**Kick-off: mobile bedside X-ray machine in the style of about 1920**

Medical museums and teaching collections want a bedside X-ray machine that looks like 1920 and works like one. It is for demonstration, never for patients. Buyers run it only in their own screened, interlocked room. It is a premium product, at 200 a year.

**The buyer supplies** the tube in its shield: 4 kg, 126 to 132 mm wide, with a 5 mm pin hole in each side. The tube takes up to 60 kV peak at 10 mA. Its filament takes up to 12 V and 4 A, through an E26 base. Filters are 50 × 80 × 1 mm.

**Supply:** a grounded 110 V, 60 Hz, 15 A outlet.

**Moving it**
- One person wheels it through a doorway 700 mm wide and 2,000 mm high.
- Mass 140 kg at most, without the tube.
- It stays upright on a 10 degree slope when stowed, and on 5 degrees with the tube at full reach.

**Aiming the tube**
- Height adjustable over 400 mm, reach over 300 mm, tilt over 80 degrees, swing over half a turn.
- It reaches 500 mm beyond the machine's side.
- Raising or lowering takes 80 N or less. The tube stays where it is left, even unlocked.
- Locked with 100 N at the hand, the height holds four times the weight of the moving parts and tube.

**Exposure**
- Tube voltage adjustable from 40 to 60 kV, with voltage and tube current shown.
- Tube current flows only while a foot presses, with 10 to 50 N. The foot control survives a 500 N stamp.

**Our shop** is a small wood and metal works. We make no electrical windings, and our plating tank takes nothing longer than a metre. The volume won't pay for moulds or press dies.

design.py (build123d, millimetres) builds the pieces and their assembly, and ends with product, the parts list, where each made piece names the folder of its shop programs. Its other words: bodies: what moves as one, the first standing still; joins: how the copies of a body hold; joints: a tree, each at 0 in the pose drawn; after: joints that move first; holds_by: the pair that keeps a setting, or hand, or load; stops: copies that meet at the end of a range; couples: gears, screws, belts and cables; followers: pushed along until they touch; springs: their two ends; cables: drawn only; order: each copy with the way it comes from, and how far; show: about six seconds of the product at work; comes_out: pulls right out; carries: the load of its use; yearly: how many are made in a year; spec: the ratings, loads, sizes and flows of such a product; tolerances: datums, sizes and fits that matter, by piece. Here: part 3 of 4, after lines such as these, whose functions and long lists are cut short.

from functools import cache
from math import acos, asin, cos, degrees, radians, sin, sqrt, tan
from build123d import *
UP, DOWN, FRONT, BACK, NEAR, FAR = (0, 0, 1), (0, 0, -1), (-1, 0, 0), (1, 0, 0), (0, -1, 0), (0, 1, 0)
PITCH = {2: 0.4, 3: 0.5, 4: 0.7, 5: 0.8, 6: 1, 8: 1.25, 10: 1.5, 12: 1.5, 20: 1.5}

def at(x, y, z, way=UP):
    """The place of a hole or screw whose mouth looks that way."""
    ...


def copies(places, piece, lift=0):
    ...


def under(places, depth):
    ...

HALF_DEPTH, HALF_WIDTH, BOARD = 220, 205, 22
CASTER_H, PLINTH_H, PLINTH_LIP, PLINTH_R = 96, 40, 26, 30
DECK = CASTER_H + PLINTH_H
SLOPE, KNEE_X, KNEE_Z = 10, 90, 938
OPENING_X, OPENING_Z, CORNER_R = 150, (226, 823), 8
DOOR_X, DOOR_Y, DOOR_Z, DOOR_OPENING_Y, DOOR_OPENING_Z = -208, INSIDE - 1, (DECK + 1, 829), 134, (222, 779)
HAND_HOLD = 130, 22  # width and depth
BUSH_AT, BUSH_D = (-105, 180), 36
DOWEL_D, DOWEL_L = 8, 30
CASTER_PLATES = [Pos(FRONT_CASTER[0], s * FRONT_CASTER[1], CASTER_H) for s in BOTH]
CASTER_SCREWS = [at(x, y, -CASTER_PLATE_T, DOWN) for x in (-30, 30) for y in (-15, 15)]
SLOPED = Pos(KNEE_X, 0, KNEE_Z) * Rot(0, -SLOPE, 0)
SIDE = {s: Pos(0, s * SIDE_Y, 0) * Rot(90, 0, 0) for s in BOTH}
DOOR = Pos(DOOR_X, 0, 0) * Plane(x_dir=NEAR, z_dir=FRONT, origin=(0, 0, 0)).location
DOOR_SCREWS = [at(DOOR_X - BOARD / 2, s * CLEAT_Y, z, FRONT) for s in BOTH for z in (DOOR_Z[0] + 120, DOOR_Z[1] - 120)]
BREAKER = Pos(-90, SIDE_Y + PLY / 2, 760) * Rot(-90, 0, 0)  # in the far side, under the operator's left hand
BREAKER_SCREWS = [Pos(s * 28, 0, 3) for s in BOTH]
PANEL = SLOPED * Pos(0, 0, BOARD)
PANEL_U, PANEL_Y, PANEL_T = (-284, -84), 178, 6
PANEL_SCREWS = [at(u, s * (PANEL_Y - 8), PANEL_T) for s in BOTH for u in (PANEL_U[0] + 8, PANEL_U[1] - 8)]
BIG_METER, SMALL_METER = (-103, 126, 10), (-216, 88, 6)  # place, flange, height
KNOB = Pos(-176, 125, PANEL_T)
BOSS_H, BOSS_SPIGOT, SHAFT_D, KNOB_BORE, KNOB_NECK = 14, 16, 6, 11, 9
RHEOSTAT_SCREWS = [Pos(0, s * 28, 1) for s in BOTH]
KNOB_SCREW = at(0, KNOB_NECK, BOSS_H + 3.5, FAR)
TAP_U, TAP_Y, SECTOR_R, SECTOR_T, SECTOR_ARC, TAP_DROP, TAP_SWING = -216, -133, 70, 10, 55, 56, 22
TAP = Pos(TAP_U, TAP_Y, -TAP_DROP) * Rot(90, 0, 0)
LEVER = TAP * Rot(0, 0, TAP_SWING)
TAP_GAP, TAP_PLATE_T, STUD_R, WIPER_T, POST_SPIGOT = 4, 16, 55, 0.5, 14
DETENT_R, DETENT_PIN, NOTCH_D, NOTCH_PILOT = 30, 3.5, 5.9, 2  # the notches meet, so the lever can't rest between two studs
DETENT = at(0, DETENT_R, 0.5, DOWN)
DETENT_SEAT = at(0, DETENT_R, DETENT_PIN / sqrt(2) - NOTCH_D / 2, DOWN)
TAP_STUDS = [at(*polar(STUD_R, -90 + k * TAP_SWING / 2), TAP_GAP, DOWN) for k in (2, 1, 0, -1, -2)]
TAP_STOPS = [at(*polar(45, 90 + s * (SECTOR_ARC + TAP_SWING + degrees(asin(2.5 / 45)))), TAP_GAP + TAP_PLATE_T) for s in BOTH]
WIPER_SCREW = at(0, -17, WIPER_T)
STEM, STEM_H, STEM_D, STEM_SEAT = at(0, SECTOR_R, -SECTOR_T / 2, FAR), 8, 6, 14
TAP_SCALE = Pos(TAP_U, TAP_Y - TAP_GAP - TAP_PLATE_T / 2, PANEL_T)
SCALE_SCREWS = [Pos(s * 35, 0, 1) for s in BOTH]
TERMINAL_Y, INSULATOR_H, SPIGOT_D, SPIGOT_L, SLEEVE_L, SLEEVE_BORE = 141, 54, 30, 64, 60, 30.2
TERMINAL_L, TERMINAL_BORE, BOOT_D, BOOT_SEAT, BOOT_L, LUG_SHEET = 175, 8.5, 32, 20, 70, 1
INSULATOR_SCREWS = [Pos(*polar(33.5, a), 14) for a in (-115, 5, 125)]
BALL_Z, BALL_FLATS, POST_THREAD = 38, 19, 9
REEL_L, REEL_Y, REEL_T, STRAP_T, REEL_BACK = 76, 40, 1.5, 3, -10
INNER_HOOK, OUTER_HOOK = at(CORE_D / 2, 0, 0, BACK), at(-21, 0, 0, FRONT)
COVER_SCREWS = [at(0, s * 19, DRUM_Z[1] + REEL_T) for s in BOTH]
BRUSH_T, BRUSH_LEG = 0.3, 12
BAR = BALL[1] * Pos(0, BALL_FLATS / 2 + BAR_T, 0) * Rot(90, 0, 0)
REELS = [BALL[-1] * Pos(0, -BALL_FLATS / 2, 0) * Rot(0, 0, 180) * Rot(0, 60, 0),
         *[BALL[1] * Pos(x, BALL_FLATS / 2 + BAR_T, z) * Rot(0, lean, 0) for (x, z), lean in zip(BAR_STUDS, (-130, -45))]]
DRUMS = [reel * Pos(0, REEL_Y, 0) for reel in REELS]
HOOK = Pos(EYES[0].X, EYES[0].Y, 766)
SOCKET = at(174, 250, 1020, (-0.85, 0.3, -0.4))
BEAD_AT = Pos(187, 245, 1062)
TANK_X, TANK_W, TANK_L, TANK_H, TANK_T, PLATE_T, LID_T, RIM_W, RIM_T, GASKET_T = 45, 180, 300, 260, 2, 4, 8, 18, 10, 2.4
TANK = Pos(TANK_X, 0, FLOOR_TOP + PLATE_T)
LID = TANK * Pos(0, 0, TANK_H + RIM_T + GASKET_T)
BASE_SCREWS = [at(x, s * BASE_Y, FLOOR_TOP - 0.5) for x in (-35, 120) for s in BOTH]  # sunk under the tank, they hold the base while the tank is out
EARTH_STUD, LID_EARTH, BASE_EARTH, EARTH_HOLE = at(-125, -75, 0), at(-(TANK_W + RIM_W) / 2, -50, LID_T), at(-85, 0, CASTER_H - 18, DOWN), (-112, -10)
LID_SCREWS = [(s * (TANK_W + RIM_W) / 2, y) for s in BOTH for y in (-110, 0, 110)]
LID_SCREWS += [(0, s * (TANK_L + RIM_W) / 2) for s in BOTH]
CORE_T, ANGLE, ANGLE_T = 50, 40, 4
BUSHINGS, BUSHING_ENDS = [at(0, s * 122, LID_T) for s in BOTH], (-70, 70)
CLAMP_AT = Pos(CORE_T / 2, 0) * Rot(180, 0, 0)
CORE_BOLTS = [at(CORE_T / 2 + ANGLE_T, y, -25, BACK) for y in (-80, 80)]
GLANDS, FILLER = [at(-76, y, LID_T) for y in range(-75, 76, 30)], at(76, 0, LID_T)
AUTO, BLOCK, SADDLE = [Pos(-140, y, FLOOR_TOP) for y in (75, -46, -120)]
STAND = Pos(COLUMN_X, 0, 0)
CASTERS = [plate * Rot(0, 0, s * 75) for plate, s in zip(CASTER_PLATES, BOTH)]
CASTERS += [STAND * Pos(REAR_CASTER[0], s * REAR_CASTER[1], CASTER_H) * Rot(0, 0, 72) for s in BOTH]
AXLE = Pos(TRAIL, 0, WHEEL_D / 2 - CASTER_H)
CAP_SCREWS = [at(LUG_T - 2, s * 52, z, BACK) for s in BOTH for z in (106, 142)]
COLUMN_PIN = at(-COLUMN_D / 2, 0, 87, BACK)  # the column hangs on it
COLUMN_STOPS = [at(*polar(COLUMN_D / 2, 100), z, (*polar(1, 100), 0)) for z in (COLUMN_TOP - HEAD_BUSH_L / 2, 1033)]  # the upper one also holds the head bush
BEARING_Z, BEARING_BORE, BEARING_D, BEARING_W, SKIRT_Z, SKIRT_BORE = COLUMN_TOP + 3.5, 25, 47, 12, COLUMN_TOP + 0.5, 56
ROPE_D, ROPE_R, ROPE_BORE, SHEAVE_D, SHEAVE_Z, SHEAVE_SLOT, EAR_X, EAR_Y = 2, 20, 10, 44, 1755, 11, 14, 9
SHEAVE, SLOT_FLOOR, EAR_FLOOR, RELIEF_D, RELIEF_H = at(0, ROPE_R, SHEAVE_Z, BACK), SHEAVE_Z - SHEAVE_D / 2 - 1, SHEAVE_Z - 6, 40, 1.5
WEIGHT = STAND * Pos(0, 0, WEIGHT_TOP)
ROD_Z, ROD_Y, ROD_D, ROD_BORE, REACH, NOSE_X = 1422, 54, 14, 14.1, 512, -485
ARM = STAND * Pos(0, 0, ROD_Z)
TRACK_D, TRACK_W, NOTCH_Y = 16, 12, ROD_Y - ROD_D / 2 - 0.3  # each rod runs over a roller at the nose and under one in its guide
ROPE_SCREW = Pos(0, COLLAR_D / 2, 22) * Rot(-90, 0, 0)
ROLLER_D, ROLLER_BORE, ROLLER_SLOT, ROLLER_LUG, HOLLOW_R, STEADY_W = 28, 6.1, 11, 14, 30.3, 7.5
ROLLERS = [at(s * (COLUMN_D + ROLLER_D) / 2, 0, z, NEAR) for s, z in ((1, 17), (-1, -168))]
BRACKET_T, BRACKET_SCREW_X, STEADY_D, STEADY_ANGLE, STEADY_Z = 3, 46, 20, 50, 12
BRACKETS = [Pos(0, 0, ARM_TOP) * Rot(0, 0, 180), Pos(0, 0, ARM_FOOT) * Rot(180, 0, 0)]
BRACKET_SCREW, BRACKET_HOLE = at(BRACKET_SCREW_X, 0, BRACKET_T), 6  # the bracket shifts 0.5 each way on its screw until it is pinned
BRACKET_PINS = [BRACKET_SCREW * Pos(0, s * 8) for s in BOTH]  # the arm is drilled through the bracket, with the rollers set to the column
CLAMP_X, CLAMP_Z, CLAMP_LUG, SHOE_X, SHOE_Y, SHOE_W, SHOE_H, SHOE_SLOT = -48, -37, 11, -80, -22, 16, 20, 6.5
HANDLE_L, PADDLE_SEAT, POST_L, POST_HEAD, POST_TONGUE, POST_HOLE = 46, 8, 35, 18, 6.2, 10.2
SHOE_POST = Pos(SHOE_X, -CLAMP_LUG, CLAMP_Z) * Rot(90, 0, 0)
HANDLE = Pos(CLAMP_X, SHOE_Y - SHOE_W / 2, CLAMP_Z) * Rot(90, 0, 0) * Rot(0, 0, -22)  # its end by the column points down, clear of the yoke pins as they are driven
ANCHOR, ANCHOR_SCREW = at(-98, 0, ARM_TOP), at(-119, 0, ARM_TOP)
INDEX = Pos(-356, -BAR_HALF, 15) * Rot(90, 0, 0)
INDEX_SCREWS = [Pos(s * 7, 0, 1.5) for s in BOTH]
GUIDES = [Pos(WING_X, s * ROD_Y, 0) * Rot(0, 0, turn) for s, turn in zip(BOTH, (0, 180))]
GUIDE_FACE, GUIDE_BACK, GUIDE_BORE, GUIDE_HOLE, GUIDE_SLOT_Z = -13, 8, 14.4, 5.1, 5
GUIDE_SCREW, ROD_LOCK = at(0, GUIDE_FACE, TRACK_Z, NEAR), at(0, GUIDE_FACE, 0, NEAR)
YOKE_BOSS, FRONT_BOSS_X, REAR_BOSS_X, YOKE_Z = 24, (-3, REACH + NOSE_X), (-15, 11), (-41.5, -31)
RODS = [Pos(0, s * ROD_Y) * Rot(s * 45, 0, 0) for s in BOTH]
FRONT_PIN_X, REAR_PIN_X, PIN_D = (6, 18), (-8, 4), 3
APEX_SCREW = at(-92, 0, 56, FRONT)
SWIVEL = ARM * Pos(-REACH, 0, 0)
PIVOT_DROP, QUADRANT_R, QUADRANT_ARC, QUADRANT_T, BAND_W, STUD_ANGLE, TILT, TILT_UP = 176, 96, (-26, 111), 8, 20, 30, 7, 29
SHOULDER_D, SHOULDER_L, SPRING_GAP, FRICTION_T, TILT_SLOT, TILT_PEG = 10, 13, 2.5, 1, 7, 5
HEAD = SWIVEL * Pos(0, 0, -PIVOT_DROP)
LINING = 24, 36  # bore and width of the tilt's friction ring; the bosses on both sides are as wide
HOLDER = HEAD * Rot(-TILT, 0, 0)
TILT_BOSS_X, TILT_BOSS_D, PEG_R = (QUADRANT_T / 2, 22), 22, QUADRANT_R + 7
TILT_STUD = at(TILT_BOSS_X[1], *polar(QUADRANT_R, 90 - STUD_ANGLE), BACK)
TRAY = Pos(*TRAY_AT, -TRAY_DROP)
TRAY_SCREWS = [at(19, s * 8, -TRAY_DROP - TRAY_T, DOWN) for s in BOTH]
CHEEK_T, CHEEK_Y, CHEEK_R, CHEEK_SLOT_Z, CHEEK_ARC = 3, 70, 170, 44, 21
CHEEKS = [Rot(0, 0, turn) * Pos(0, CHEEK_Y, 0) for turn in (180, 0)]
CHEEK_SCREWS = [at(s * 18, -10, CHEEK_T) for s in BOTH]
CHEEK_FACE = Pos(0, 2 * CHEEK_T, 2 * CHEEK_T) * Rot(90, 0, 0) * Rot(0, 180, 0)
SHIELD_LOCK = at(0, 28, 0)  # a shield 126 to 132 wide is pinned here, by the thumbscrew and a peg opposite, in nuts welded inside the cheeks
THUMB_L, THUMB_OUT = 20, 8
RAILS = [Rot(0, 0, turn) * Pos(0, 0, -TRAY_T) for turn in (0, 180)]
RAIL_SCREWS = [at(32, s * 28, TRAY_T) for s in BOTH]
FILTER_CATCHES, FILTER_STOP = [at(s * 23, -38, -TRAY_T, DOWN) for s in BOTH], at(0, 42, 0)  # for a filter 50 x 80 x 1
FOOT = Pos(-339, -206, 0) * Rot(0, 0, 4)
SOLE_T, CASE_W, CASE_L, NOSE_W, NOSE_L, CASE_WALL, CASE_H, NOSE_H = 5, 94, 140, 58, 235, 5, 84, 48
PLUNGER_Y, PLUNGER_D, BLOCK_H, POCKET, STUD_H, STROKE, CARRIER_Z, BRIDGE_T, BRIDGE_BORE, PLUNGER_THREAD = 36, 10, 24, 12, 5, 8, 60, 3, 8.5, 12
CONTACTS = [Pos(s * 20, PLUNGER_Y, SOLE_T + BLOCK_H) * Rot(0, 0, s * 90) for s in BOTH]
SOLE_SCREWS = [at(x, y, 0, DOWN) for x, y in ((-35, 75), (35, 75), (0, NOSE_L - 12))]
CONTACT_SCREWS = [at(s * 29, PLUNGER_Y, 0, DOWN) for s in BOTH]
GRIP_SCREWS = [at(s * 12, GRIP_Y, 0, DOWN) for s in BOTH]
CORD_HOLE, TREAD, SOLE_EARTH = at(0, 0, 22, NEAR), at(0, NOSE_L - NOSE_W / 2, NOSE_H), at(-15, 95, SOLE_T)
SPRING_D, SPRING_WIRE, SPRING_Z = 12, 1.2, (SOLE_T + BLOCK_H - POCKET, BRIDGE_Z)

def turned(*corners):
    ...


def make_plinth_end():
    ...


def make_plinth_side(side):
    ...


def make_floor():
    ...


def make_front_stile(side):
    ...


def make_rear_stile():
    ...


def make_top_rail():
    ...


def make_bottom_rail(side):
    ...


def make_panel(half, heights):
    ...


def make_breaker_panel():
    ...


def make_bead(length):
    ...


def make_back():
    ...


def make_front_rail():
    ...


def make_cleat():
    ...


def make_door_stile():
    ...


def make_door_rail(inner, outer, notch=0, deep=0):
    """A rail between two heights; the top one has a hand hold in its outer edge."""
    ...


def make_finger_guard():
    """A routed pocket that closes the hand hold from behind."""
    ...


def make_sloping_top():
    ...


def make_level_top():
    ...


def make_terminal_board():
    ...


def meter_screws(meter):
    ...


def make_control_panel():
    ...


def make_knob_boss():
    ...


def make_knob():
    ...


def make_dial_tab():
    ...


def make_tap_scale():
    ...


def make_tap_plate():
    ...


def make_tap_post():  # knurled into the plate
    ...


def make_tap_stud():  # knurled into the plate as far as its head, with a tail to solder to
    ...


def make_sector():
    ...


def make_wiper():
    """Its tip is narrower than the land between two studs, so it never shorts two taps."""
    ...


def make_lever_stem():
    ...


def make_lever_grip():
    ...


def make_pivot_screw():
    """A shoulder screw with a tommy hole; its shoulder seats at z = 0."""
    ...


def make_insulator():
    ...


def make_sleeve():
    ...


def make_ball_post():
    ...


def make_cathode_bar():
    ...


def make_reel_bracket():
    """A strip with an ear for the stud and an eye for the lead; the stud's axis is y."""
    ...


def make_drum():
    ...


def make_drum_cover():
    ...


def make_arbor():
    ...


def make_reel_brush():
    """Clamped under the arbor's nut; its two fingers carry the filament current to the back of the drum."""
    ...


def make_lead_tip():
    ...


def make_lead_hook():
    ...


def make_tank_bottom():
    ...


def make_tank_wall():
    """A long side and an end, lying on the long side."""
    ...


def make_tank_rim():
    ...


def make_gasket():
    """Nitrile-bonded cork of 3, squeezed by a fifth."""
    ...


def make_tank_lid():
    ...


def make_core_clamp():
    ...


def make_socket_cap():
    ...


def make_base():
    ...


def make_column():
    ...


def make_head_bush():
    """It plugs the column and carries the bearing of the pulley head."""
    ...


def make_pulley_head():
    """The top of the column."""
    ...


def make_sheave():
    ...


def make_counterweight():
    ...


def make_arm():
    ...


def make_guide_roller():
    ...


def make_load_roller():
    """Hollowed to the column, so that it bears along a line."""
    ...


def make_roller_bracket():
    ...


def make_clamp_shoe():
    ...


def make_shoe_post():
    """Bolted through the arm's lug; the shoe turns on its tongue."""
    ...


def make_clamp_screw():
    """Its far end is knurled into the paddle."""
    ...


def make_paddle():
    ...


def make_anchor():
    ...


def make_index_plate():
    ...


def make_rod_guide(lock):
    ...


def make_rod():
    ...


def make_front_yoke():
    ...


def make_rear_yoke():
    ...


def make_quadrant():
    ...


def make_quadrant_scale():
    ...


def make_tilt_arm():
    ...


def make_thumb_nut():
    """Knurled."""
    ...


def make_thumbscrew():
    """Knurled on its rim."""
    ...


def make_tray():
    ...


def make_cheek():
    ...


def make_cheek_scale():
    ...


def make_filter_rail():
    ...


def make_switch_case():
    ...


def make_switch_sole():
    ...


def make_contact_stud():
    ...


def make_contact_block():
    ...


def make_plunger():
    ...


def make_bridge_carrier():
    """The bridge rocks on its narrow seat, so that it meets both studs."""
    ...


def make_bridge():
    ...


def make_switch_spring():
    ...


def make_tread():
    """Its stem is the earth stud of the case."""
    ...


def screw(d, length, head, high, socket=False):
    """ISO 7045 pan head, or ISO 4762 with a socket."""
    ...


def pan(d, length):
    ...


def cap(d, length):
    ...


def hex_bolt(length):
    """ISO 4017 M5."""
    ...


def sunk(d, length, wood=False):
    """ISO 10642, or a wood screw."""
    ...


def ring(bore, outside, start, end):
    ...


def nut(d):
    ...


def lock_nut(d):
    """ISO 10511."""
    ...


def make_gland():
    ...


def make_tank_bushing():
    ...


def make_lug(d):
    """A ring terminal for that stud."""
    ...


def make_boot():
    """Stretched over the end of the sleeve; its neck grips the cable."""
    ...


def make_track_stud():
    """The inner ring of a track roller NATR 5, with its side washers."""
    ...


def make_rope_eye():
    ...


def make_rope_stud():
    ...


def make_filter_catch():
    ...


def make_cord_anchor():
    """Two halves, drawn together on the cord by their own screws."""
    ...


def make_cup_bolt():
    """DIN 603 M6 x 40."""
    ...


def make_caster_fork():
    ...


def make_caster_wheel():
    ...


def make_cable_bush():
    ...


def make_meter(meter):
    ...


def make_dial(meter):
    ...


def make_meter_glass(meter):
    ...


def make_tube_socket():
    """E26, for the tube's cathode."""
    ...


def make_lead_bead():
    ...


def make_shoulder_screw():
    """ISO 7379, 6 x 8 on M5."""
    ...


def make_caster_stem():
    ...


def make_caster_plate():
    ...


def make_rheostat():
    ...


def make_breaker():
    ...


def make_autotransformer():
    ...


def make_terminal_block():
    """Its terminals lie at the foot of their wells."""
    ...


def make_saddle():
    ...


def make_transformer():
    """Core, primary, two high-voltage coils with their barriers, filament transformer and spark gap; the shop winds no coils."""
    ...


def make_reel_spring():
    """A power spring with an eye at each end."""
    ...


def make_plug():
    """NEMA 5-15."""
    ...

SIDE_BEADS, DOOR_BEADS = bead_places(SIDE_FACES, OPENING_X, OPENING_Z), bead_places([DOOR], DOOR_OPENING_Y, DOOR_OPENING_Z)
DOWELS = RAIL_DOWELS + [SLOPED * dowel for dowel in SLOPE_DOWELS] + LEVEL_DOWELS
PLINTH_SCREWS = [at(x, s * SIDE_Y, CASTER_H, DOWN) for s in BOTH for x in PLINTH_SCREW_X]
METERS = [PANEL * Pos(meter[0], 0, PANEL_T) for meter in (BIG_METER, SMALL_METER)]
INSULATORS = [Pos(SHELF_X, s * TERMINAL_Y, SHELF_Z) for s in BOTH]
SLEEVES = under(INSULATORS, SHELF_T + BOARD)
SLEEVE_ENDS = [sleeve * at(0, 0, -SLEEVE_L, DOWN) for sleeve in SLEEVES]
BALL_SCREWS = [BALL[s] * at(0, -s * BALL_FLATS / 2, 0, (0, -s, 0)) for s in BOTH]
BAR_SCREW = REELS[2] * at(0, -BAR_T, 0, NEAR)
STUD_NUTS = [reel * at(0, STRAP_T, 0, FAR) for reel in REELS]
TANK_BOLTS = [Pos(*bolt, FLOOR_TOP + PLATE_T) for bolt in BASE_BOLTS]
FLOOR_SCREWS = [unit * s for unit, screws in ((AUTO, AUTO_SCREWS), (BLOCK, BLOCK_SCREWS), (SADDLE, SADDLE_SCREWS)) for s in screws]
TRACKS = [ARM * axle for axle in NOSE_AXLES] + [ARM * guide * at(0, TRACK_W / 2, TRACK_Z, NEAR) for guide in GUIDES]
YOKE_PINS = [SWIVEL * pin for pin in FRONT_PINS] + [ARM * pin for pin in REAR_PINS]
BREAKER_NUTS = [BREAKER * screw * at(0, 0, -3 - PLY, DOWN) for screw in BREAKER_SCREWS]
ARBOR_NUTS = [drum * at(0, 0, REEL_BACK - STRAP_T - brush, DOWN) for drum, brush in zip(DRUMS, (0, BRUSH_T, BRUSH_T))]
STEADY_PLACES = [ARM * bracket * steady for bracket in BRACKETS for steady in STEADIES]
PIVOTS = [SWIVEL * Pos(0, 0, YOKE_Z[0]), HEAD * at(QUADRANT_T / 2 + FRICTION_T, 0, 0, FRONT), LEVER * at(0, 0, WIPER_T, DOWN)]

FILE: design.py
EARTHS = [TANK * EARTH_STUD, FOOT * SOLE_EARTH, LID * LID_EARTH, BASE_EARTH, FOOT * TREAD * at(0, 0, -CASE_WALL, DOWN)]
ON_TRAY = HOLDER * TRAY
SHIELD_LOCKS = [ON_TRAY * cheek * CHEEK_FACE * SHIELD_LOCK for cheek in CHEEKS]
SHOE_PIVOT = ARM * Pos(SHOE_X, SHOE_Y, CLAMP_Z)
PLUG = Pos(-160, -350, 0) * Rot(0, 0, 100)

if __name__ == "__main__":
    assembly = Compound(children=[
        *copies([Rot(0, 0, 180), Pos()], make_plinth_end(), CASTER_H),  # Plinth end
        Pos(0, 0, CASTER_H) * make_plinth_side(-1),  # Near plinth side-1
        Pos(0, 0, CASTER_H) * make_plinth_side(1),  # Far plinth side-1
        Pos() * make_floor(),  # Floor-1
        SIDE[-1] * make_front_stile(-1),  # Near front stile-1
        SIDE[1] * make_front_stile(1),  # Far front stile-1
        *copies([SIDE[-1], SIDE[1] * Pos(0, DECK + KNEE_Z) * Rot(180, 0, 0)], make_rear_stile()),  # Rear stile
        *copies(SIDE.values(), make_top_rail()),  # Top rail
        SIDE[-1] * make_bottom_rail(-1),  # Near bottom rail-1
        SIDE[1] * make_bottom_rail(1),  # Far bottom rail-1
        SIDE[-1] * make_panel(OPENING_X, OPENING_Z),  # Side panel-1
        SIDE[1] * make_breaker_panel(),  # Breaker panel-1
        *copies(SIDE_BEADS[0], make_bead(2 * OPENING_X)),  # Short side bead
        *copies(SIDE_BEADS[1], make_bead(OPENING_Z[1] - OPENING_Z[0])),  # Long side bead
        Pos() * make_back(),  # Back-1
        Pos() * make_front_rail(),  # Front rail-1
        *copies([Pos(BOARD, 0) * Pos(s.position) for s in DOOR_SCREWS], make_cleat()),  # Cleat
        *copies([DOOR, DOOR * Pos(0, sum(DOOR_Z)) * Rot(0, 0, 180)], make_door_stile()),  # Door stile
        DOOR * make_door_rail(DOOR_OPENING_Z[1], DOOR_Z[1], *HAND_HOLD),  # Door top rail-1
        DOOR * make_door_rail(DOOR_OPENING_Z[0], DOOR_Z[0]),  # Door bottom rail-1
        DOOR * make_finger_guard(),  # Finger guard-1
        DOOR * make_panel(DOOR_OPENING_Y, DOOR_OPENING_Z),  # Door panel-1
        *copies(DOOR_BEADS[0], make_bead(2 * DOOR_OPENING_Y)),  # Short door bead
        *copies(DOOR_BEADS[1], make_bead(DOOR_OPENING_Z[1] - DOOR_OPENING_Z[0])),  # Long door bead
        SLOPED * make_sloping_top(),  # Sloping top-1
        Pos() * make_level_top(),  # Level top-1
        Pos() * make_terminal_board(),  # Terminal board-1
        SIDE[-1] * Pos(*BUSH_AT, BOARD / 2) * make_cable_bush(),  # Cable bush-1

        *copies(DOWELS, ring(0, DOWEL_D, -DOWEL_L / 2, DOWEL_L / 2)),  # Dowel
        *copies(PLINTH_SCREWS, sunk(5, 70, wood=True)),  # Plinth screw
        *copies(DOOR_SCREWS, sunk(4, 40, wood=True)),  # Door screw
        PANEL * make_control_panel(),  # Control panel-1
        *copies([PANEL * s for s in PANEL_SCREWS], sunk(4, 20, wood=True)),  # Panel screw
        METERS[0] * make_meter(BIG_METER),  # Milliammeter-1
        METERS[0] * Pos(0, 0, -1) * make_dial(BIG_METER),  # Milliammeter dial-1
        METERS[0] * make_meter_glass(BIG_METER),  # Milliammeter glass-1
        METERS[1] * make_meter(SMALL_METER),  # Voltmeter-1
        METERS[1] * Pos(0, 0, -1) * make_dial(SMALL_METER),  # Voltmeter dial-1
        METERS[1] * make_meter_glass(SMALL_METER),  # Voltmeter glass-1
        *copies([PANEL * s for s in meter_screws(BIG_METER) + meter_screws(SMALL_METER)], pan(3, 10)),  # Meter screw
        PANEL * KNOB * Pos(0, 0, -PANEL_T) * make_rheostat(),  # Rheostat-1
        PANEL * KNOB * ring(0, SHAFT_D, -PANEL_T - 20, BOSS_H + 11),  # Rheostat shaft-1
        PANEL * KNOB * make_knob_boss(),  # Knob boss-1
        PANEL * KNOB * make_knob(),  # Knob-1
        PANEL * KNOB * KNOB_SCREW * ring(0, 3, -6, 0),  # Knob screw, thread lock-1
        *copies(under([PANEL * KNOB * s * Rot(0, 0, turn) for s, turn in zip(RHEOSTAT_SCREWS, (180, 0))], 1), make_dial_tab()),  # Dial tab
        *copies([PANEL * KNOB * s for s in RHEOSTAT_SCREWS], pan(3, 12)),  # Rheostat screw
        PANEL * TAP_SCALE * make_tap_scale(),  # Tap scale-1
        *copies([PANEL * TAP_SCALE * s for s in SCALE_SCREWS], pan(3, 16)),  # Scale screw
        PANEL * TAP * make_tap_plate(),  # Tap plate-1
        PANEL * TAP * make_tap_post(),  # Tap post-1
        *copies([PANEL * TAP * s for s in TAP_STUDS], make_tap_stud()),  # Tap stud

        PANEL * TAP * DETENT * turned((0, -22), (4, -22), (4, 0), (1.8, 0), (1.8, -20), (0, -20)),  # Detent body, thread lock-1
        PANEL * TAP * DETENT_SEAT * (Sphere(DETENT_PIN / 2) + ring(0, DETENT_PIN, -16, 0)),  # Detent pin-1
        *copies([PANEL * TAP * s for s in TAP_STOPS], ring(0, 5, 0, 28), -28),  # Stop pin
        PANEL * LEVER * make_sector(),  # Tap sector-1
        PANEL * LEVER * make_wiper(),  # Wiper-1
        PANEL * LEVER * WIPER_SCREW * pan(3, 10),  # Wiper screw-1
        PANEL * LEVER * STEM * make_lever_stem(),  # Lever stem-1
        PANEL * LEVER * Pos(0, SECTOR_R + STEM_H, -SECTOR_T / 2) * Rot(-90, 0, 90) * make_lever_grip(),  # Lever grip-1
        *copies([*PIVOTS[:2], PANEL * PIVOTS[2]], make_pivot_screw()),  # Pivot screw, thread lock
        *copies(PIVOTS[:2], ring(10.2, 20, -SPRING_GAP, 0), SHOULDER_L),  # Disc spring
        PANEL * PIVOTS[2] * ring(10.5, 20, SHOULDER_L - SPRING_GAP, SHOULDER_L),  # Wave washer-1
        BREAKER * make_breaker(),  # Breaker-1
        *copies([BREAKER * s for s in BREAKER_SCREWS], pan(3, 16)),  # Breaker screw
        *copies(BREAKER_NUTS, ring(3.2, 7, 0, 0.5)),  # Breaker washer
        *copies(BREAKER_NUTS, lock_nut(3), 0.5),  # Breaker nut
        AUTO * make_autotransformer(),  # Autotransformer-1
        BLOCK * make_terminal_block(),  # Terminal block-1
        SADDLE * make_saddle(),  # Cord clamp-1
        *copies(FLOOR_SCREWS, sunk(4, 16, wood=True)),  # Floor screw
        PLUG * make_plug(),  # Mains plug-1
        TANK * make_tank_bottom(),  # Tank bottom-1
        *copies([TANK * Rot(0, 0, turn) * Pos(-TANK_W / 2, 0, TANK_H / 2) * Rot(0, 90, 0) for turn in (0, 180)], make_tank_wall()),  # Tank wall
        TANK * Pos(0, 0, TANK_H) * make_tank_rim(),  # Tank rim-1
        LID * make_gasket(),  # Tank gasket-1
        LID * make_tank_lid(),  # Tank lid-1
        *copies([LID * Pos(*s, LID_T) for s in LID_SCREWS], cap(6, 20)),  # Lid screw
        *copies([LID * Rot(0, 0, turn) * CLAMP_AT for turn in (0, 180)], make_core_clamp()),  # Core clamp
        LID * make_transformer(),  # Transformer-1
        *copies([LID * s for s in CORE_BOLTS], cap(8, 70)),  # Core bolt
        *copies([LID * s * at(0, 0, -CORE_T - 2 * ANGLE_T, DOWN) for s in CORE_BOLTS], lock_nut(8)),  # Core nut
        *copies([LID * s for s in GLANDS], make_gland()),  # Gland
        *copies([LID * s for s in BUSHINGS], make_tank_bushing()),  # Tank bushing
        LID * FILLER * screw(10, 8, 14, 3, socket=True),  # Filler plug-1
        *copies(EARTHS, make_lug(4)),  # Earth lug
        *copies(EARTHS[:4], pan(4, 5), 1),  # Earth screw
        EARTHS[4] * Pos(0, 0, 1) * nut(4),  # Earth nut-1
        *copies(TANK_BOLTS, ring(8.4, 16, 0, 1.6)),  # Base washer
        *copies(TANK_BOLTS, cap(8, 40), 1.6),  # Base bolt, thread lock
        *copies(INSULATORS, make_insulator()),  # Insulator
        *copies([i * s for i in INSULATORS for s in INSULATOR_SCREWS], sunk(3, 25, wood=True)),  # Insulator screw
        *copies(SLEEVES, make_sleeve()),  # Insulator sleeve
        *copies(INSULATORS, make_ball_post(), INSULATOR_H),  # Ball post
        *copies(INSULATORS, ring(4, 8, -TERMINAL_L, 0), INSULATOR_H + POST_THREAD),  # Terminal rod
        *copies(SLEEVE_ENDS, ring(8.4, 16, 0, 1.6)),  # Terminal washer
        *copies([end * Pos(0, 0, z) for end in SLEEVE_ENDS for z in (0, 6.8 + LUG_SHEET)], nut(8), 1.6),  # Terminal nut
        *copies(SLEEVE_ENDS, make_lug(8), 1.6 + 6.8),  # Terminal lug
        *copies(SLEEVE_ENDS, make_boot()),  # Terminal boot
        BAR * make_cathode_bar(),  # Cathode bar-1
        BALL_SCREWS[0] * pan(5, 30),  # Anode screw-1
        BALL_SCREWS[1] * pan(5, 35),  # Cathode screw-1
        BAR_SCREW * pan(5, 16),  # Bar screw-1
        *copies(STUD_NUTS, lock_nut(5)),  # Stud nut
        *copies(REELS, make_reel_bracket()),  # Reel bracket
        *copies(DRUMS, make_drum()),  # Reel drum
        *copies(DRUMS, make_drum_cover()),  # Drum cover
        *copies(DRUMS, make_arbor()),  # Reel arbor
        *copies(DRUMS, make_reel_spring()),  # Reel spring
        *copies([drum * INNER_HOOK for drum in DRUMS], ring(0, 2, 0, 6), -5),  # Arbor pin
        *copies([drum * OUTER_HOOK for drum in DRUMS], ring(0, 2, 0, 6), -6),  # Drum pin
        *copies([drum * s for drum in DRUMS for s in COVER_SCREWS], pan(2, 5)),  # Cover screw
        *copies([drum * Rot(0, 0, 90) for drum in DRUMS[1:]], make_reel_brush(), REEL_BACK - STRAP_T - BRUSH_T),  # Reel brush
        *copies(ARBOR_NUTS, nut(4)),  # Arbor nut, thread lock
        HOOK * make_lead_tip(),  # Lead tip-1
        HOOK * make_lead_hook(),  # Lead hook-1
        SOCKET * make_tube_socket(),  # Cathode socket-1
        BEAD_AT * make_lead_bead(),  # Lead bead-1
        STAND * make_base(),  # Base-1
        *copies(BASE_SCREWS, sunk(8, 35)),  # Base screw, thread lock
        STAND * make_socket_cap(),  # Socket cap-1
        *copies([STAND * s for s in CAP_SCREWS], sunk(8, 30)),  # Cap screw
        *copies(CASTERS[2:], make_caster_stem()),  # Caster stem, thread lock
        *copies(CASTERS[2:], make_caster_fork()),  # Caster fork
        *copies([c * AXLE * Rot(90, 0, 0) for c in CASTERS[2:]], make_caster_wheel()),  # Caster wheel
        *copies(CASTER_PLATES, make_caster_plate()),  # Front caster plate
        *copies(CASTERS[:2], make_caster_fork()),  # Front caster fork
        *copies([c * AXLE * Rot(90, 0, 0) for c in CASTERS[:2]], make_caster_wheel()),  # Front caster wheel
        *copies([plate * s for plate in CASTER_PLATES for s in CASTER_SCREWS], sunk(5, 30, wood=True)),  # Caster screw
        STAND * make_column(),  # Column-1
        STAND * COLUMN_PIN * ring(0, 6, -15, 5),  # Column pin-1
        STAND * COLUMN_STOPS[0] * cap(6, 16),  # Head screw, thread lock-1
        STAND * COLUMN_STOPS[1] * cap(6, 6),  # Stop screw, thread lock-1
        STAND * make_head_bush(),  # Head bush-1
        STAND * Pos(0, 0, BEARING_Z) * ring(BEARING_BORE, 32, 0, BEARING_W),  # Head bearing inner ring-1
        STAND * Pos(0, 0, BEARING_Z) * ring(32.1, BEARING_D, 0, BEARING_W),  # Head bearing outer ring-1
        STAND * make_pulley_head(),  # Pulley head-1
        STAND * SHEAVE * make_sheave(),  # Sheave-1
        STAND * SHEAVE * Pos(0, 0, -EAR_X) * ring(0, 6, 0, 2 * EAR_X),  # Sheave pin-1
        WEIGHT * make_counterweight(),  # Counterweight-1
        WEIGHT * make_rope_stud(),  # Rope stud, thread lock-1
        ARM * ROPE_SCREW * make_rope_eye(),  # Rope eye-1
        ARM * ROPE_SCREW * Pos(0, 0, 4) * pan(5, 10),  # Rope screw, thread lock-1
        ARM * make_arm(),  # Arm-1
        *copies([ARM * r for r in ROLLERS], make_load_roller()),  # Load roller
        *copies([ARM * r for r in ROLLERS], ring(0, 6, 0, 2 * ROLLER_LUG), -ROLLER_LUG),  # Roller pin
        *copies([ARM * b for b in BRACKETS], make_roller_bracket()),  # Roller bracket
        *copies([ARM * b * BRACKET_SCREW for b in BRACKETS], pan(5, 10)),  # Bracket screw, thread lock
        *copies([ARM * b * p for b in BRACKETS for p in BRACKET_PINS], ring(1.8, PIN_D, -10, 0)),  # Bracket pin
        *copies(STEADY_PLACES, make_guide_roller(), 4),  # Guide roller
        *copies(STEADY_PLACES, make_shoulder_screw()),  # Roller screw
        *copies([place * at(0, 0, -BRACKET_T, DOWN) for place in STEADY_PLACES], lock_nut(5)),  # Roller nut
        ARM * Pos(0, 0, CLAMP_Z) * make_clamp_shoe(),  # Clamp shoe-1
        ARM * SHOE_POST * make_shoe_post(),  # Shoe post-1
        ARM * SHOE_POST * at(0, 0, -2 * CLAMP_LUG, DOWN) * lock_nut(10),  # Post nut-1
        SHOE_PIVOT * Pos(0, 0, -SHOE_H / 2) * ring(0, 5, 0, SHOE_H),  # Shoe pin-1
        ARM * HANDLE * make_clamp_screw(),  # Clamp screw-1
        ARM * HANDLE * make_paddle(),  # Clamp paddle-1
        ARM * ANCHOR * make_anchor(),  # Anchor-1
        *copies([ARM * ANCHOR_SCREW, ARM * APEX_SCREW], pan(3, 10), 3),  # Hook screw, thread lock
        ARM * INDEX * make_index_plate(),  # Index plate-1
        *copies([ARM * INDEX * s for s in INDEX_SCREWS], pan(4, 8)),  # Index screw
        ARM * GUIDES[0] * make_rod_guide(False),  # Rod guide-1
        ARM * GUIDES[1] * make_rod_guide(True),  # Locking guide-1
        *copies([ARM * g * GUIDE_SCREW for g in GUIDES], hex_bolt(40)),  # Guide screw, thread lock
        *copies(TRACKS, make_track_stud()),  # Track roller ring
        *copies(TRACKS, ring(8.1, TRACK_D, 0.5, TRACK_W - 0.5)),  # Track roller
        *copies(TRACKS[:2], hex_bolt(20), TRACK_W),  # Nose screw, thread lock

        *copies([ARM * rod for rod in RODS], make_rod()),  # Rod
        SWIVEL * make_front_yoke(),  # Front yoke-1
        ARM * make_rear_yoke(),  # Rear yoke-1
        *copies(YOKE_PINS, ring(1.8, PIN_D, -YOKE_BOSS, 0)),  # Yoke pin
        HEAD * make_quadrant(),  # Quadrant-1
        HEAD * Pos(-QUADRANT_T / 2 - 1, 0) * Plane.YZ.location * make_quadrant_scale(),  # Quadrant scale-1
        PIVOTS[1] * ring(*LINING, 0, FRICTION_T),  # Friction washer-1
        HOLDER * make_tilt_arm(),  # Tilt arm-1
        HOLDER * TILT_STUD * at(0, 0, -TILT_BOSS_X[1] - QUADRANT_T / 2 - 1, DOWN) * Rot(0, 0, STUD_ANGLE) * make_cup_bolt(),  # Tilt bolt-1
        HOLDER * TILT_STUD * make_thumb_nut(),  # Thumb nut-1
        ON_TRAY * make_tray(),  # Holder plate-1
        *copies([HOLDER * s for s in TRAY_SCREWS], sunk(5, 16)),  # Holder screw
        *copies([ON_TRAY * c for c in CHEEKS], make_cheek()),  # Cheek
        *copies([ON_TRAY * c * s for c in CHEEKS for s in CHEEK_SCREWS], pan(4, 8)),  # Cheek screw
        ON_TRAY * CHEEKS[0] * CHEEK_FACE * make_cheek_scale(),  # Cheek scale-1
        *copies([ARM * GUIDES[1] * ROD_LOCK * Pos(0, 0, THUMB_L + GUIDE_FACE + ROD_D / 2), SHIELD_LOCKS[0] * Pos(0, 0, THUMB_OUT)], make_thumbscrew()),  # Thumbscrew
        *copies([lock * at(0, 0, -CHEEK_T, DOWN) for lock in SHIELD_LOCKS], nut(5)),  # Cheek nut
        SHIELD_LOCKS[1] * pan(5, 12),  # Shield peg, thread lock-1
        *copies([ON_TRAY * r for r in RAILS], make_filter_rail()),  # Filter rail

        *copies([ON_TRAY * r * s for r in RAILS for s in RAIL_SCREWS], sunk(4, 12)),  # Rail screw
        *copies([ON_TRAY * c for c in FILTER_CATCHES], make_filter_catch()),  # Filter catch
        ON_TRAY * FILTER_STOP * Pos(0, 0, -8) * ring(0, PIN_D, 0, 8),  # Filter stop-1
        FOOT * make_switch_case(),  # Switch case-1
        FOOT * make_switch_sole(),  # Switch sole-1
        *copies([FOOT * s for s in SOLE_SCREWS + CONTACT_SCREWS + GRIP_SCREWS], sunk(4, 16)),  # Sole screw
        FOOT * make_contact_block(),  # Contact block-1
        *copies([FOOT * s for s in CONTACTS], make_lug(4)),  # Contact lug
        *copies([FOOT * s for s in CONTACTS], make_contact_stud(), LUG_SHEET),  # Contact stud
        FOOT * make_cord_anchor(),  # Cord anchor-1
        FOOT * Pos(0, PLUNGER_Y) * make_plunger(),  # Plunger, thread lock-1
        FOOT * Pos(0, PLUNGER_Y) * make_bridge_carrier(),  # Bridge carrier-1
        FOOT * Pos(0, PLUNGER_Y) * make_bridge(),  # Contact bridge-1
        FOOT * Pos(0, PLUNGER_Y, SPRING_Z[0]) * make_switch_spring(),  # Switch spring-1
        FOOT * TREAD * make_tread(),  # Heel button-1
        FOOT * CORD_HOLE * turned((6.5, -8.5), (9, -8.5), (10.5, -6), (9.3, -6), (9.3, 0), (12, 0), (12, 3), (6.5, 3)),  # Cord grip-1
    ])


# ---- Product

WOOD, BLACK, NICKEL, PHENOLIC = "#4a1810 mahogany", "#24262a paint", "nickel", "#1c1c1e plastic"
LAMINATE, BRASS, STEEL, TURNING, SHEET_BRASS = "phenolic laminate", "brass C360", "mild steel S235", "free-cutting steel 11SMnPb30", "brass C260"
MADE = {
    ("mahogany", WOOD): "Plinth end, Near plinth side, Far plinth side, Near front stile, Far front stile, Rear stile, Top rail, Near bottom rail, "
                        "Far bottom rail, Short side bead, Long side bead, Front rail, Cleat, Door stile, Door top rail, Door bottom rail, Finger guard, "
                        "Short door bead, Long door bead, Level top, Terminal board",
    ("plywood", WOOD): "Floor, Side panel, Breaker panel, Back, Door panel, Sloping top",
    (LAMINATE, PHENOLIC): "Control panel, Knob boss, Tap plate, Tap sector, Lever grip, Insulator, Insulator sleeve, Cathode bar, Contact block, Bridge carrier",
    (LAMINATE, "#5a342c plastic"): "Knob",
    (BRASS, "brass"): "Tap post, Tap stud, Contact stud, Lever stem, Sheave",
    (BRASS, NICKEL): "Ball post, Reel drum, Lead tip, Clamp shoe, Clamp paddle, Anchor, Rod guide, Locking guide, Thumb nut, Thumbscrew, Filter rail",
    (SHEET_BRASS, "brass"): "Index plate, Contact bridge, Lead hook, Reel bracket",
    (SHEET_BRASS, NICKEL): "Drum cover, Dial tab, Tap scale, Quadrant scale, Cheek scale",
    ("phosphor bronze", "bronze"): "Wiper, Reel brush, Load roller",
    ("brass CC754S", NICKEL): "Front yoke, Rear yoke",
    ("brass CC754S", BLACK): "Tilt arm",
    ("alloy steel 42CrMo4", BLACK): "Quadrant",  # the slot leaves it two thin bands
    ("cast iron", BLACK): "Base, Socket cap, Arm, Switch case",
    (STEEL, BLACK): "Tank bottom, Tank wall, Tank rim, Tank lid, Core clamp, Roller bracket, Switch sole, Counterweight",
    ("structural steel S355", BLACK): "Cheek",
    ("structural steel S355", NICKEL): "Holder plate",
    ("hardened shaft steel", "chrome"): "Rod",
    ("stainless steel 304", "polished stainless steel"): "Column",  # polished, as it is longer than the plating tank
    ("stainless steel 303", "polished stainless steel"): "Pulley head",
    (TURNING, NICKEL): "Pivot screw, Guide roller, Clamp screw, Shoe post, Reel arbor",
    (TURNING, "blackened steel"): "Plunger, Heel button, Head bush",
    ("spring steel", "steel"): "Switch spring",
    ("cork", "cork"): "Tank gasket",
}
STANDARD = {
    "ISO4762 M6x6": "Stop screw", "ISO4762 M6x16": "Head screw", "ISO4762 M6x20": "Lid screw", "ISO4762 M8x70": "Core bolt", "ISO4762 M8x40": "Base bolt",
    "ISO7045 M2x5": "Cover screw", "ISO7045 M3x10": "Meter screw, Wiper screw, Hook screw", "ISO7045 M3x12": "Rheostat screw", "ISO7045 M3x16": "Scale screw, Breaker screw",
    "ISO7045 M4x5": "Earth screw", "ISO7045 M4x8": "Index screw, Cheek screw", "ISO7045 M5x10": "Bracket screw, Rope screw", "ISO7045 M5x12": "Shield peg",
    "ISO7045 M5x16": "Bar screw", "ISO7045 M5x30": "Anode screw", "ISO7045 M5x35": "Cathode screw", "ISO4017 M5x20": "Nose screw", "ISO4017 M5x40": "Guide screw",
    "ISO10642 M4x12": "Rail screw", "ISO10642 M4x16": "Sole screw", "ISO10642 M5x16": "Holder screw", "ISO10642 M8x30": "Cap screw", "ISO10642 M8x35": "Base screw",
    "ISO4026 M3x6": "Knob screw", "BEARING 6005": "Head bearing inner ring, Head bearing outer ring",
    "WOOD 3x25": "Insulator screw", "WOOD 4x16": "Floor screw", "WOOD 4x20": "Panel screw", "WOOD 4x40": "Door screw", "WOOD 5x30": "Caster screw", "WOOD 5x70": "Plinth screw",
    "GLAND M12": "Gland",  # one round wire in each, and a sealing ring under it
    "ISO4032 M4": "Arbor nut, Earth nut", "ISO4032 M5": "Cheek nut", "ISO4032 M8": "Terminal nut",
    "ISO10511 M3": "Breaker nut", "ISO7040 M5": "Stud nut, Roller nut", "ISO7040 M8": "Core nut", "ISO7040 M10": "Post nut",
    "ISO7089 M3": "Breaker washer", "ISO7089 M8": "Base washer, Terminal washer",
    "ISO2338 2x6": "Arbor pin, Drum pin", "ISO2338 3x8": "Filter stop", "ISO2338 5x20": "Shoe pin", "ISO2338 6x28": "Roller pin, Sheave pin",
}
LOCKED = ("Pivot screw, Knob screw, Detent body, Arbor nut, Base bolt, Base screw, Caster stem, Stop screw, Head screw, Bracket screw, Hook screw, Guide screw, Nose screw, "
          "Rope stud, Rope screw, Shield peg, Plunger").split(", ")


def named(piece):
    return f"{piece}, thread lock" if piece in LOCKED else piece


def thread(male, d, place, start, end):
    return {"male": male, "d": d, "pitch": PITCH[d], "from": point(place, 0, 0, start), "to": point(place, 0, 0, end)}


def point(place, x=0, y=0, z=0):
    return [round(v, 3) for v in (place * Pos(x, y, z)).position]


def way(place, sign=1):
    return [round(sign * v, 5) for v in Plane(place).z_dir]


def unit(name, material, finish, grams, *threads, **more):
    return {"bought": name, "material": material, "finish": finish, "grams": grams, **({"threads": threads} if threads else {}), **more}


CASTER, MILLIAMMETER, VOLTMETER = "swivel castor 84, M10 stem", "panel milliammeter 0-15 mA", "panel voltmeter 0-150 V, dial marked in kV at 10 mA"
RHEOSTAT, SPRING_PLUNGER = "wirewound rheostat 100 ohm 25 W", "spring plunger M8 x 22, pin 3.5, stroke 3, 7 to 29 N"
PLATE_CASTER, TRACK_ROLLER = "swivel castor 84, plate 80 x 54", "needle track roller NATR 5, 5 x 16 x 12"
pieces = {name: {"folder": name.lower().replace(" ", "_"), "material": material, "finish": finish}
          for (material, finish), names in MADE.items() for name in names.split(", ")}
pieces |= {name: {"bought": size} for size, names in STANDARD.items() for name in names.split(", ")}
pieces |= {
    "Dowel": unit("fluted beech dowel 8 x 30", "beech", "beech", 1),
    "Cable bush": unit("porcelain cable bushing 36", "porcelain", "#e6dfcb plastic", 55),
    "Terminal rod": unit("hollow threaded rod M8 x 175, bore 4", "brass", "brass", 45, thread(True, 8, Pos(), 0, -TERMINAL_L)),
    "Terminal lug": unit("ring terminal M8", "brass", "brass", 2),
    "Terminal boot": unit("high-voltage terminal boot 32, 40 kV", "silicone", "red rubber", 30),
    "Milliammeter": unit(MILLIAMMETER, "brass", NICKEL, 600),
    "Milliammeter dial": unit(MILLIAMMETER, "aluminium", "white paint", 15),
    "Milliammeter glass": unit(MILLIAMMETER, "glass", "clear", 30),
    "Voltmeter": unit(VOLTMETER, "brass", NICKEL, 300),
    "Voltmeter dial": unit(VOLTMETER, "aluminium", "white paint", 8),
    "Voltmeter glass": unit(VOLTMETER, "glass", "clear", 15),
    "Rheostat": unit(RHEOSTAT, "ceramic", "grey paint", 130, *[thread(False, 3, s, -5, -1) for s in RHEOSTAT_SCREWS]),
    "Rheostat shaft": unit(RHEOSTAT, "steel", "steel", 10),
    "Breaker": unit("main switch with thermal circuit breaker 125 V 10 A", "bakelite", PHENOLIC, 90),
    "Autotransformer": unit("autotransformer 110 V 750 W, taps 84 to 126 V", "steel", BLACK, 3500),
    "Terminal block": unit("finger-proof terminal block, 8 ways, 15 A, with links for 2 neutral and 3 earth ways", "bakelite", PHENOLIC, 90),
    "Cord clamp": unit("twin cord clamp", "PA6", PHENOLIC, 6),
    "Cord anchor": unit("two-part cord clamp for cord 13", "PA6", PHENOLIC, 8, *[thread(False, 4, s, -SOLE_T, -18) for s in GRIP_SCREWS]),
    "Cord grip": unit("strain-relief grommet 18 for cord 13", "rubber", "black rubber", 2),
    "Mains plug": unit("mains plug NEMA 5-15P 125 V", "rubber", "black rubber", 50),
    "Transformer": unit("high-voltage transformer 126 V to 2 x 30 kV 10 mA, with filament transformer 110 V to 12 V 4 A "
                        "and a 90 V spark gap from each meter terminal to the core", "steel", "#7a4a22 paint", 20000),
    "Tank bushing": unit("porcelain oil-tank bushing 35 kV, M20 x 1.5, with sealing ring", "porcelain", "#e6dfcb plastic", 200, thread(True, 20, Pos(), 0, -12)),
    "Wave washer": unit("wave spring 10.5 x 20, free 5 mm, 50 N at 2.5 mm", "spring steel", "steel", 2),
    "Disc spring": unit("two disc springs DIN 2093 A 20 in series, free 3.1 mm, 1370 N at 2.5 mm", "spring steel", "steel", 4),
    "Detent body": unit(SPRING_PLUNGER, "steel", "blackened steel", 5, thread(True, 8, Pos(), 0, -22)),
    "Detent pin": unit(SPRING_PLUNGER, "steel", "steel", 1.3),
    "Friction washer": unit("woven brake-lining ring 24 x 36 x 1", "phenolic laminate", "#3a2c22 plastic", 1),
    "Filter catch": unit("knurled press-fit ball plunger 4 x 5, stroke 0.8, 2.5 to 6 N", "stainless steel", "steel", 0.4),
    "Yoke pin": unit("spring pin ISO 8752 3 x 24", "spring steel", "steel", 0.8),
    "Bracket pin": unit("spring pin ISO 8752 3 x 10", "spring steel", "steel", 0.3),
    "Column pin": unit("grooved pin ISO 8740 6 x 20", "steel", "steel", 4),
    "Rope stud": unit("stud M6, swaged on wire rope 2 mm 7 x 19 that breaks at 2.2 kN", "stainless steel", "steel", 8, thread(True, 6, Pos(), 0, -16)),
    "Rope eye": unit("eye 5.3, swaged on wire rope 2 mm 7 x 19", "stainless steel", "steel", 5),
    "Track roller ring": unit(TRACK_ROLLER, "steel", "steel", 4),
    "Track roller": unit(TRACK_ROLLER, "steel", "steel", 10),
    "Contact lug": unit("ring terminal M4", "brass", "brass", 1),
    "Stop pin": unit("grooved pin ISO 8740 5 x 28", "steel", "steel", 4),
    "Earth lug": unit("toothed ring terminal M4", "brass", "brass", 1),
    "Filler plug": unit("breather plug M10, with sealing ring", "brass", "brass", 8, thread(True, 10, Pos(), 0, -8)),
    "Cathode socket": unit("lamp holder E26", "brass", "#4d4234 paint", 45),
    "Lead bead": unit("cord stop ball 22", "bakelite", PHENOLIC, 7),
    "Reel spring": unit("power spring 0.2 x 10 x 2000, 15 turns, 0.09 N m", "spring steel", "steel", 4, flexible=True),
    "Caster stem": unit(CASTER, "steel", "blackened steel", 100, thread(True, 10, Pos(), 0, 25)),
    "Caster fork": unit(CASTER, "steel", "blackened steel", 200),
    "Caster wheel": unit(CASTER, "cast iron", "#55504c paint", 430),
    "Front caster plate": unit(PLATE_CASTER, "steel", "blackened steel", 150),
    "Front caster fork": unit(PLATE_CASTER, "steel", "blackened steel", 200),
    "Front caster wheel": unit(PLATE_CASTER, "cast iron", "#55504c paint", 430),
    "Roller screw": unit("shoulder screw ISO 7379 6 x 8, M5", "steel", "steel", 6, thread(True, 5, Pos(), 0, -9.5)),
    "Tilt bolt": unit("cup square bolt DIN 603 M6 x 40", "steel", NICKEL, 12, thread(True, 6, Pos(), -20, -40)),
}
pieces["Wiper"]["flexible"] = True
pieces["Reel brush"]["flexible"] = True
for name, planned in {
    "Pivot screw": [thread(True, 8, Pos(), 0, -10)], "Quadrant": [thread(False, 8, Pos(0, 0, PIVOT_DROP + YOKE_Z[0]), 0, -12)],
    "Tilt arm": [thread(False, 8, at(0, 0, 0, BACK), TILT_BOSS_X[0] + FRICTION_T, TILT_BOSS_X[1])], "Tap post": [thread(False, 8, Pos(), WIPER_T, TAP_GAP + TAP_PLATE_T)],
    "Contact stud": [thread(True, 4, Pos(), 0, -12)], "Shoe post": [thread(True, 10, Pos(), 15 - POST_L, -POST_L)],
    "Contact block": [thread(False, 4, s, 0, -13) for s in CONTACTS],
    "Ball post": [thread(False, 8, Pos(), 0, POST_THREAD + 2)], "Clamp screw": [thread(True, 8, Pos(), -12, -38)], "Anchor": [thread(True, 6, Pos(), 0, -9)],
    "Arm": [thread(False, 8, at(CLAMP_X, 0, CLAMP_Z, FAR), -CLAMP_LUG, CLAMP_LUG), thread(False, 6, ANCHOR, 0, -11)],
    "Thumb nut": [thread(False, 6, Pos(), 0, 10)], "Thumbscrew": [thread(True, 5, Pos(), 0, -THUMB_L)], "Locking guide": [thread(False, 5, ROD_LOCK, 0, -6)],
    "Plunger": [thread(True, 6, Pos(0, 0, CARRIER_Z), 0, -PLUNGER_THREAD)],
    "Bridge carrier": [thread(False, 6, Pos(0, 0, CARRIER_Z), 0, -PLUNGER_THREAD - 1)], "Heel button": [thread(True, 4, Pos(), 0, -10)],
    "Switch case": [thread(False, 4, TREAD, 0, -CASE_WALL)], "Reel arbor": [thread(True, 4, Pos(0, 0, REEL_BACK), 0, -7)],
}.items():
    pieces[name]["threads"] = planned
pieces = {named(name): piece for name, piece in pieces.items()}


def each(text):
    """The copies in "Rod-1..2, Arm": a name without a number is the first."""
    found = []
    for item in text.split(", "):
        name, _, numbers = item.partition("-")
        first, _, last = (numbers or "1").partition("..")
        found += [f"{named(name)}-{k}" for k in range(int(first), int(last or first) + 1)]
    return found


def join(how, *groups):
    """Each group is "piece: the pieces that it is joined to"."""
    return [[a, b, how] for one, others in (g.split(": ") for g in groups) for a in each(one) for b in each(others)]


def put(text, side=None, travel=60, **more):
    """One step; side is a direction, or a place whose z it comes down."""
    step = {"put": [text] if text.startswith("@") else each(text), **more}
    return step | {"from": way(side) if isinstance(side, Location) else side, "travel": travel} if side else step


def drive(text, places, travel=45):
    return [put(copy, place, travel) for copy, place in zip(each(text), places)]


def group(name, steps, *approach, **more):
    return [{"group": name, "steps": steps}, put("@" + name, *approach, **more)]


def side_steps(n, side):
    name, out = ("Near", "Far")[n - 1], (0, side, 0)
    return [put(f"{name} front stile"), put(f"{name} bottom rail, Top rail-{n}", BACK), put(("Side panel", "Breaker panel")[n - 1], BACK, 360), put(f"Rear stile-{n}", BACK),
            put(f"Short side bead-{2 * n - 1}..{2 * n}", out), put(f"Long side bead-{2 * n - 1}..{2 * n}", out), put(f"Cleat-{2 * n - 1}..{2 * n}", (0, -side, 0))]


def reel_steps(n):
    drum = DRUMS[n - 1]
    brush = [put(f"Reel brush-{n - 1}", way(drum, -1), 10)] if n > 1 else []
    return group(f"reel {n}", [
        put(f"Reel drum-{n}"), *group(f"arbor {n}", [put(f"Reel arbor-{n}"), put(f"Arbor pin-{n}", drum * INNER_HOOK, 8)], drum, 30),
        put(f"Reel spring-{n}", in_place="wound"),  # and wound three turns ahead when its lead is threaded
        put(f"Drum pin-{n}", drum * OUTER_HOOK, 15), put(f"Drum cover-{n}", drum, 15),
        put(f"Cover screw-{2 * n - 1}..{2 * n}", drum, 15)], drum, 30) + brush + [put(f"Arbor nut-{n}", way(drum, -1), 10)]


def terminal_steps(n):
    return [put(f"Insulator-{n}", UP, 70), put(f"Insulator screw-{3 * n - 2}..{3 * n}", UP, 30), put(f"Insulator sleeve-{n}", DOWN), put(f"Terminal rod-{n}", UP, 180),
            put(f"Ball post-{n}", UP, 20), put(f"Terminal washer-{n}", DOWN, 20), put(f"Terminal nut-{2 * n - 1}", DOWN, 20), put(f"Terminal lug-{n}", DOWN, 20),
            put(f"Terminal nut-{2 * n}", DOWN, 20), put(f"Terminal boot-{n}", DOWN, 45)]


def caster_steps(*parts):
    return [put(", ".join(f"{part}-{n}" for part in parts), DOWN, 40) for n in (1, 2)]


def track_step(n, side):
    return put(f"Track roller ring-{n}, Track roller-{n}", side, 25)


def cheek_steps(n):
    return group(f"cheek {n}", [put(f"Cheek-{n}"), put(f"Cheek nut-{n}", way(SHIELD_LOCKS[n - 1], -1), 10)], ON_TRAY)


ON_PANEL, ON_TAP = PANEL * KNOB, PANEL * TAP
order = [
    put("Plinth end-1"), put("Floor", BACK, 30), put("Near plinth side", NEAR), put("Far plinth side", FAR), put("Plinth end-2", BACK),
    *group("carcass", [
        *side_steps(1, -1), put("Dowel-1..2", FAR), put("Front rail", FAR), put("Back", FAR), put("Dowel-3..4", FAR),
        *group("far side", side_steps(2, 1), FAR, 60), put("Cable bush", NEAR), put("Breaker", FAR), put("Breaker screw-1..2", FAR, 20),
        put("Breaker washer-1..2", NEAR, 10), put("Breaker nut-1..2", NEAR, 10)], UP, 60),
    put("Plinth screw-1..4", DOWN, 75), *caster_steps("Front caster plate", "Front caster fork", "Front caster wheel"), put("Caster screw-1..8", DOWN, 35),
    *group("base", [put("Base"), put("Column pin", BACK, 25), *caster_steps("Caster stem", "Caster fork", "Caster wheel"),
                    put("Earth lug-4", DOWN, 10), put("Earth screw-4", DOWN, 10)], DOWN, 80),
    put("Base screw-1..4", UP, 40),
    *group("tank", [
        put("Tank bottom"), put("Tank wall-1", UP), put("Tank wall-2", UP, 270), put("Tank rim", UP), put("Earth lug", UP, 10), put("Earth screw", UP, 10), put("Tank gasket", UP),
        *group("lid", [
            put("Tank lid"), put("Core clamp-1..2", DOWN), put("Tank bushing-1..2", UP, 90), put("Gland-1..6, Filler plug, Earth lug-3", UP, 15), put("Earth screw-3", UP, 10),
            put("Transformer", DOWN, 100), put("Core bolt-1..2", BACK, 80), put("Core nut-1..2", FRONT, 20)], UP, 270),
        put("Lid screw-1..8", UP, 20)], path=[(0, 0, 16), (-440, 0, 0)]),
    put("Base washer-1..4", UP, 10), put("Base bolt-1..4", UP, 45),
    put("Autotransformer, Terminal block, Cord clamp", UP), put("Floor screw-1..8", UP, 20),
    put("Dowel-5..8", SLOPED), put("Sloping top", SLOPED), put("Dowel-9..12", UP),
    *group("level top", [put("Level top"), put("Terminal board", UP), *terminal_steps(1), *terminal_steps(2)], UP, 140),
    put("Reel bracket-1", NEAR), put("Anode screw", FAR), put("Stud nut-1", NEAR, 10), *reel_steps(1),
    *group("cathode reels", [put("Cathode bar"), put("Reel bracket-3", FAR), put("Bar screw", NEAR), put("Stud nut-3", FAR, 10)], FAR, 60),
    put("Reel bracket-2", FAR), put("Cathode screw", NEAR), put("Stud nut-2", FAR, 10), *reel_steps(2), *reel_steps(3),
    *group("hook", [put("Lead tip"), put("Lead hook", UP, 15)], NEAR, 30), put("Lead bead, Cathode socket", FAR),
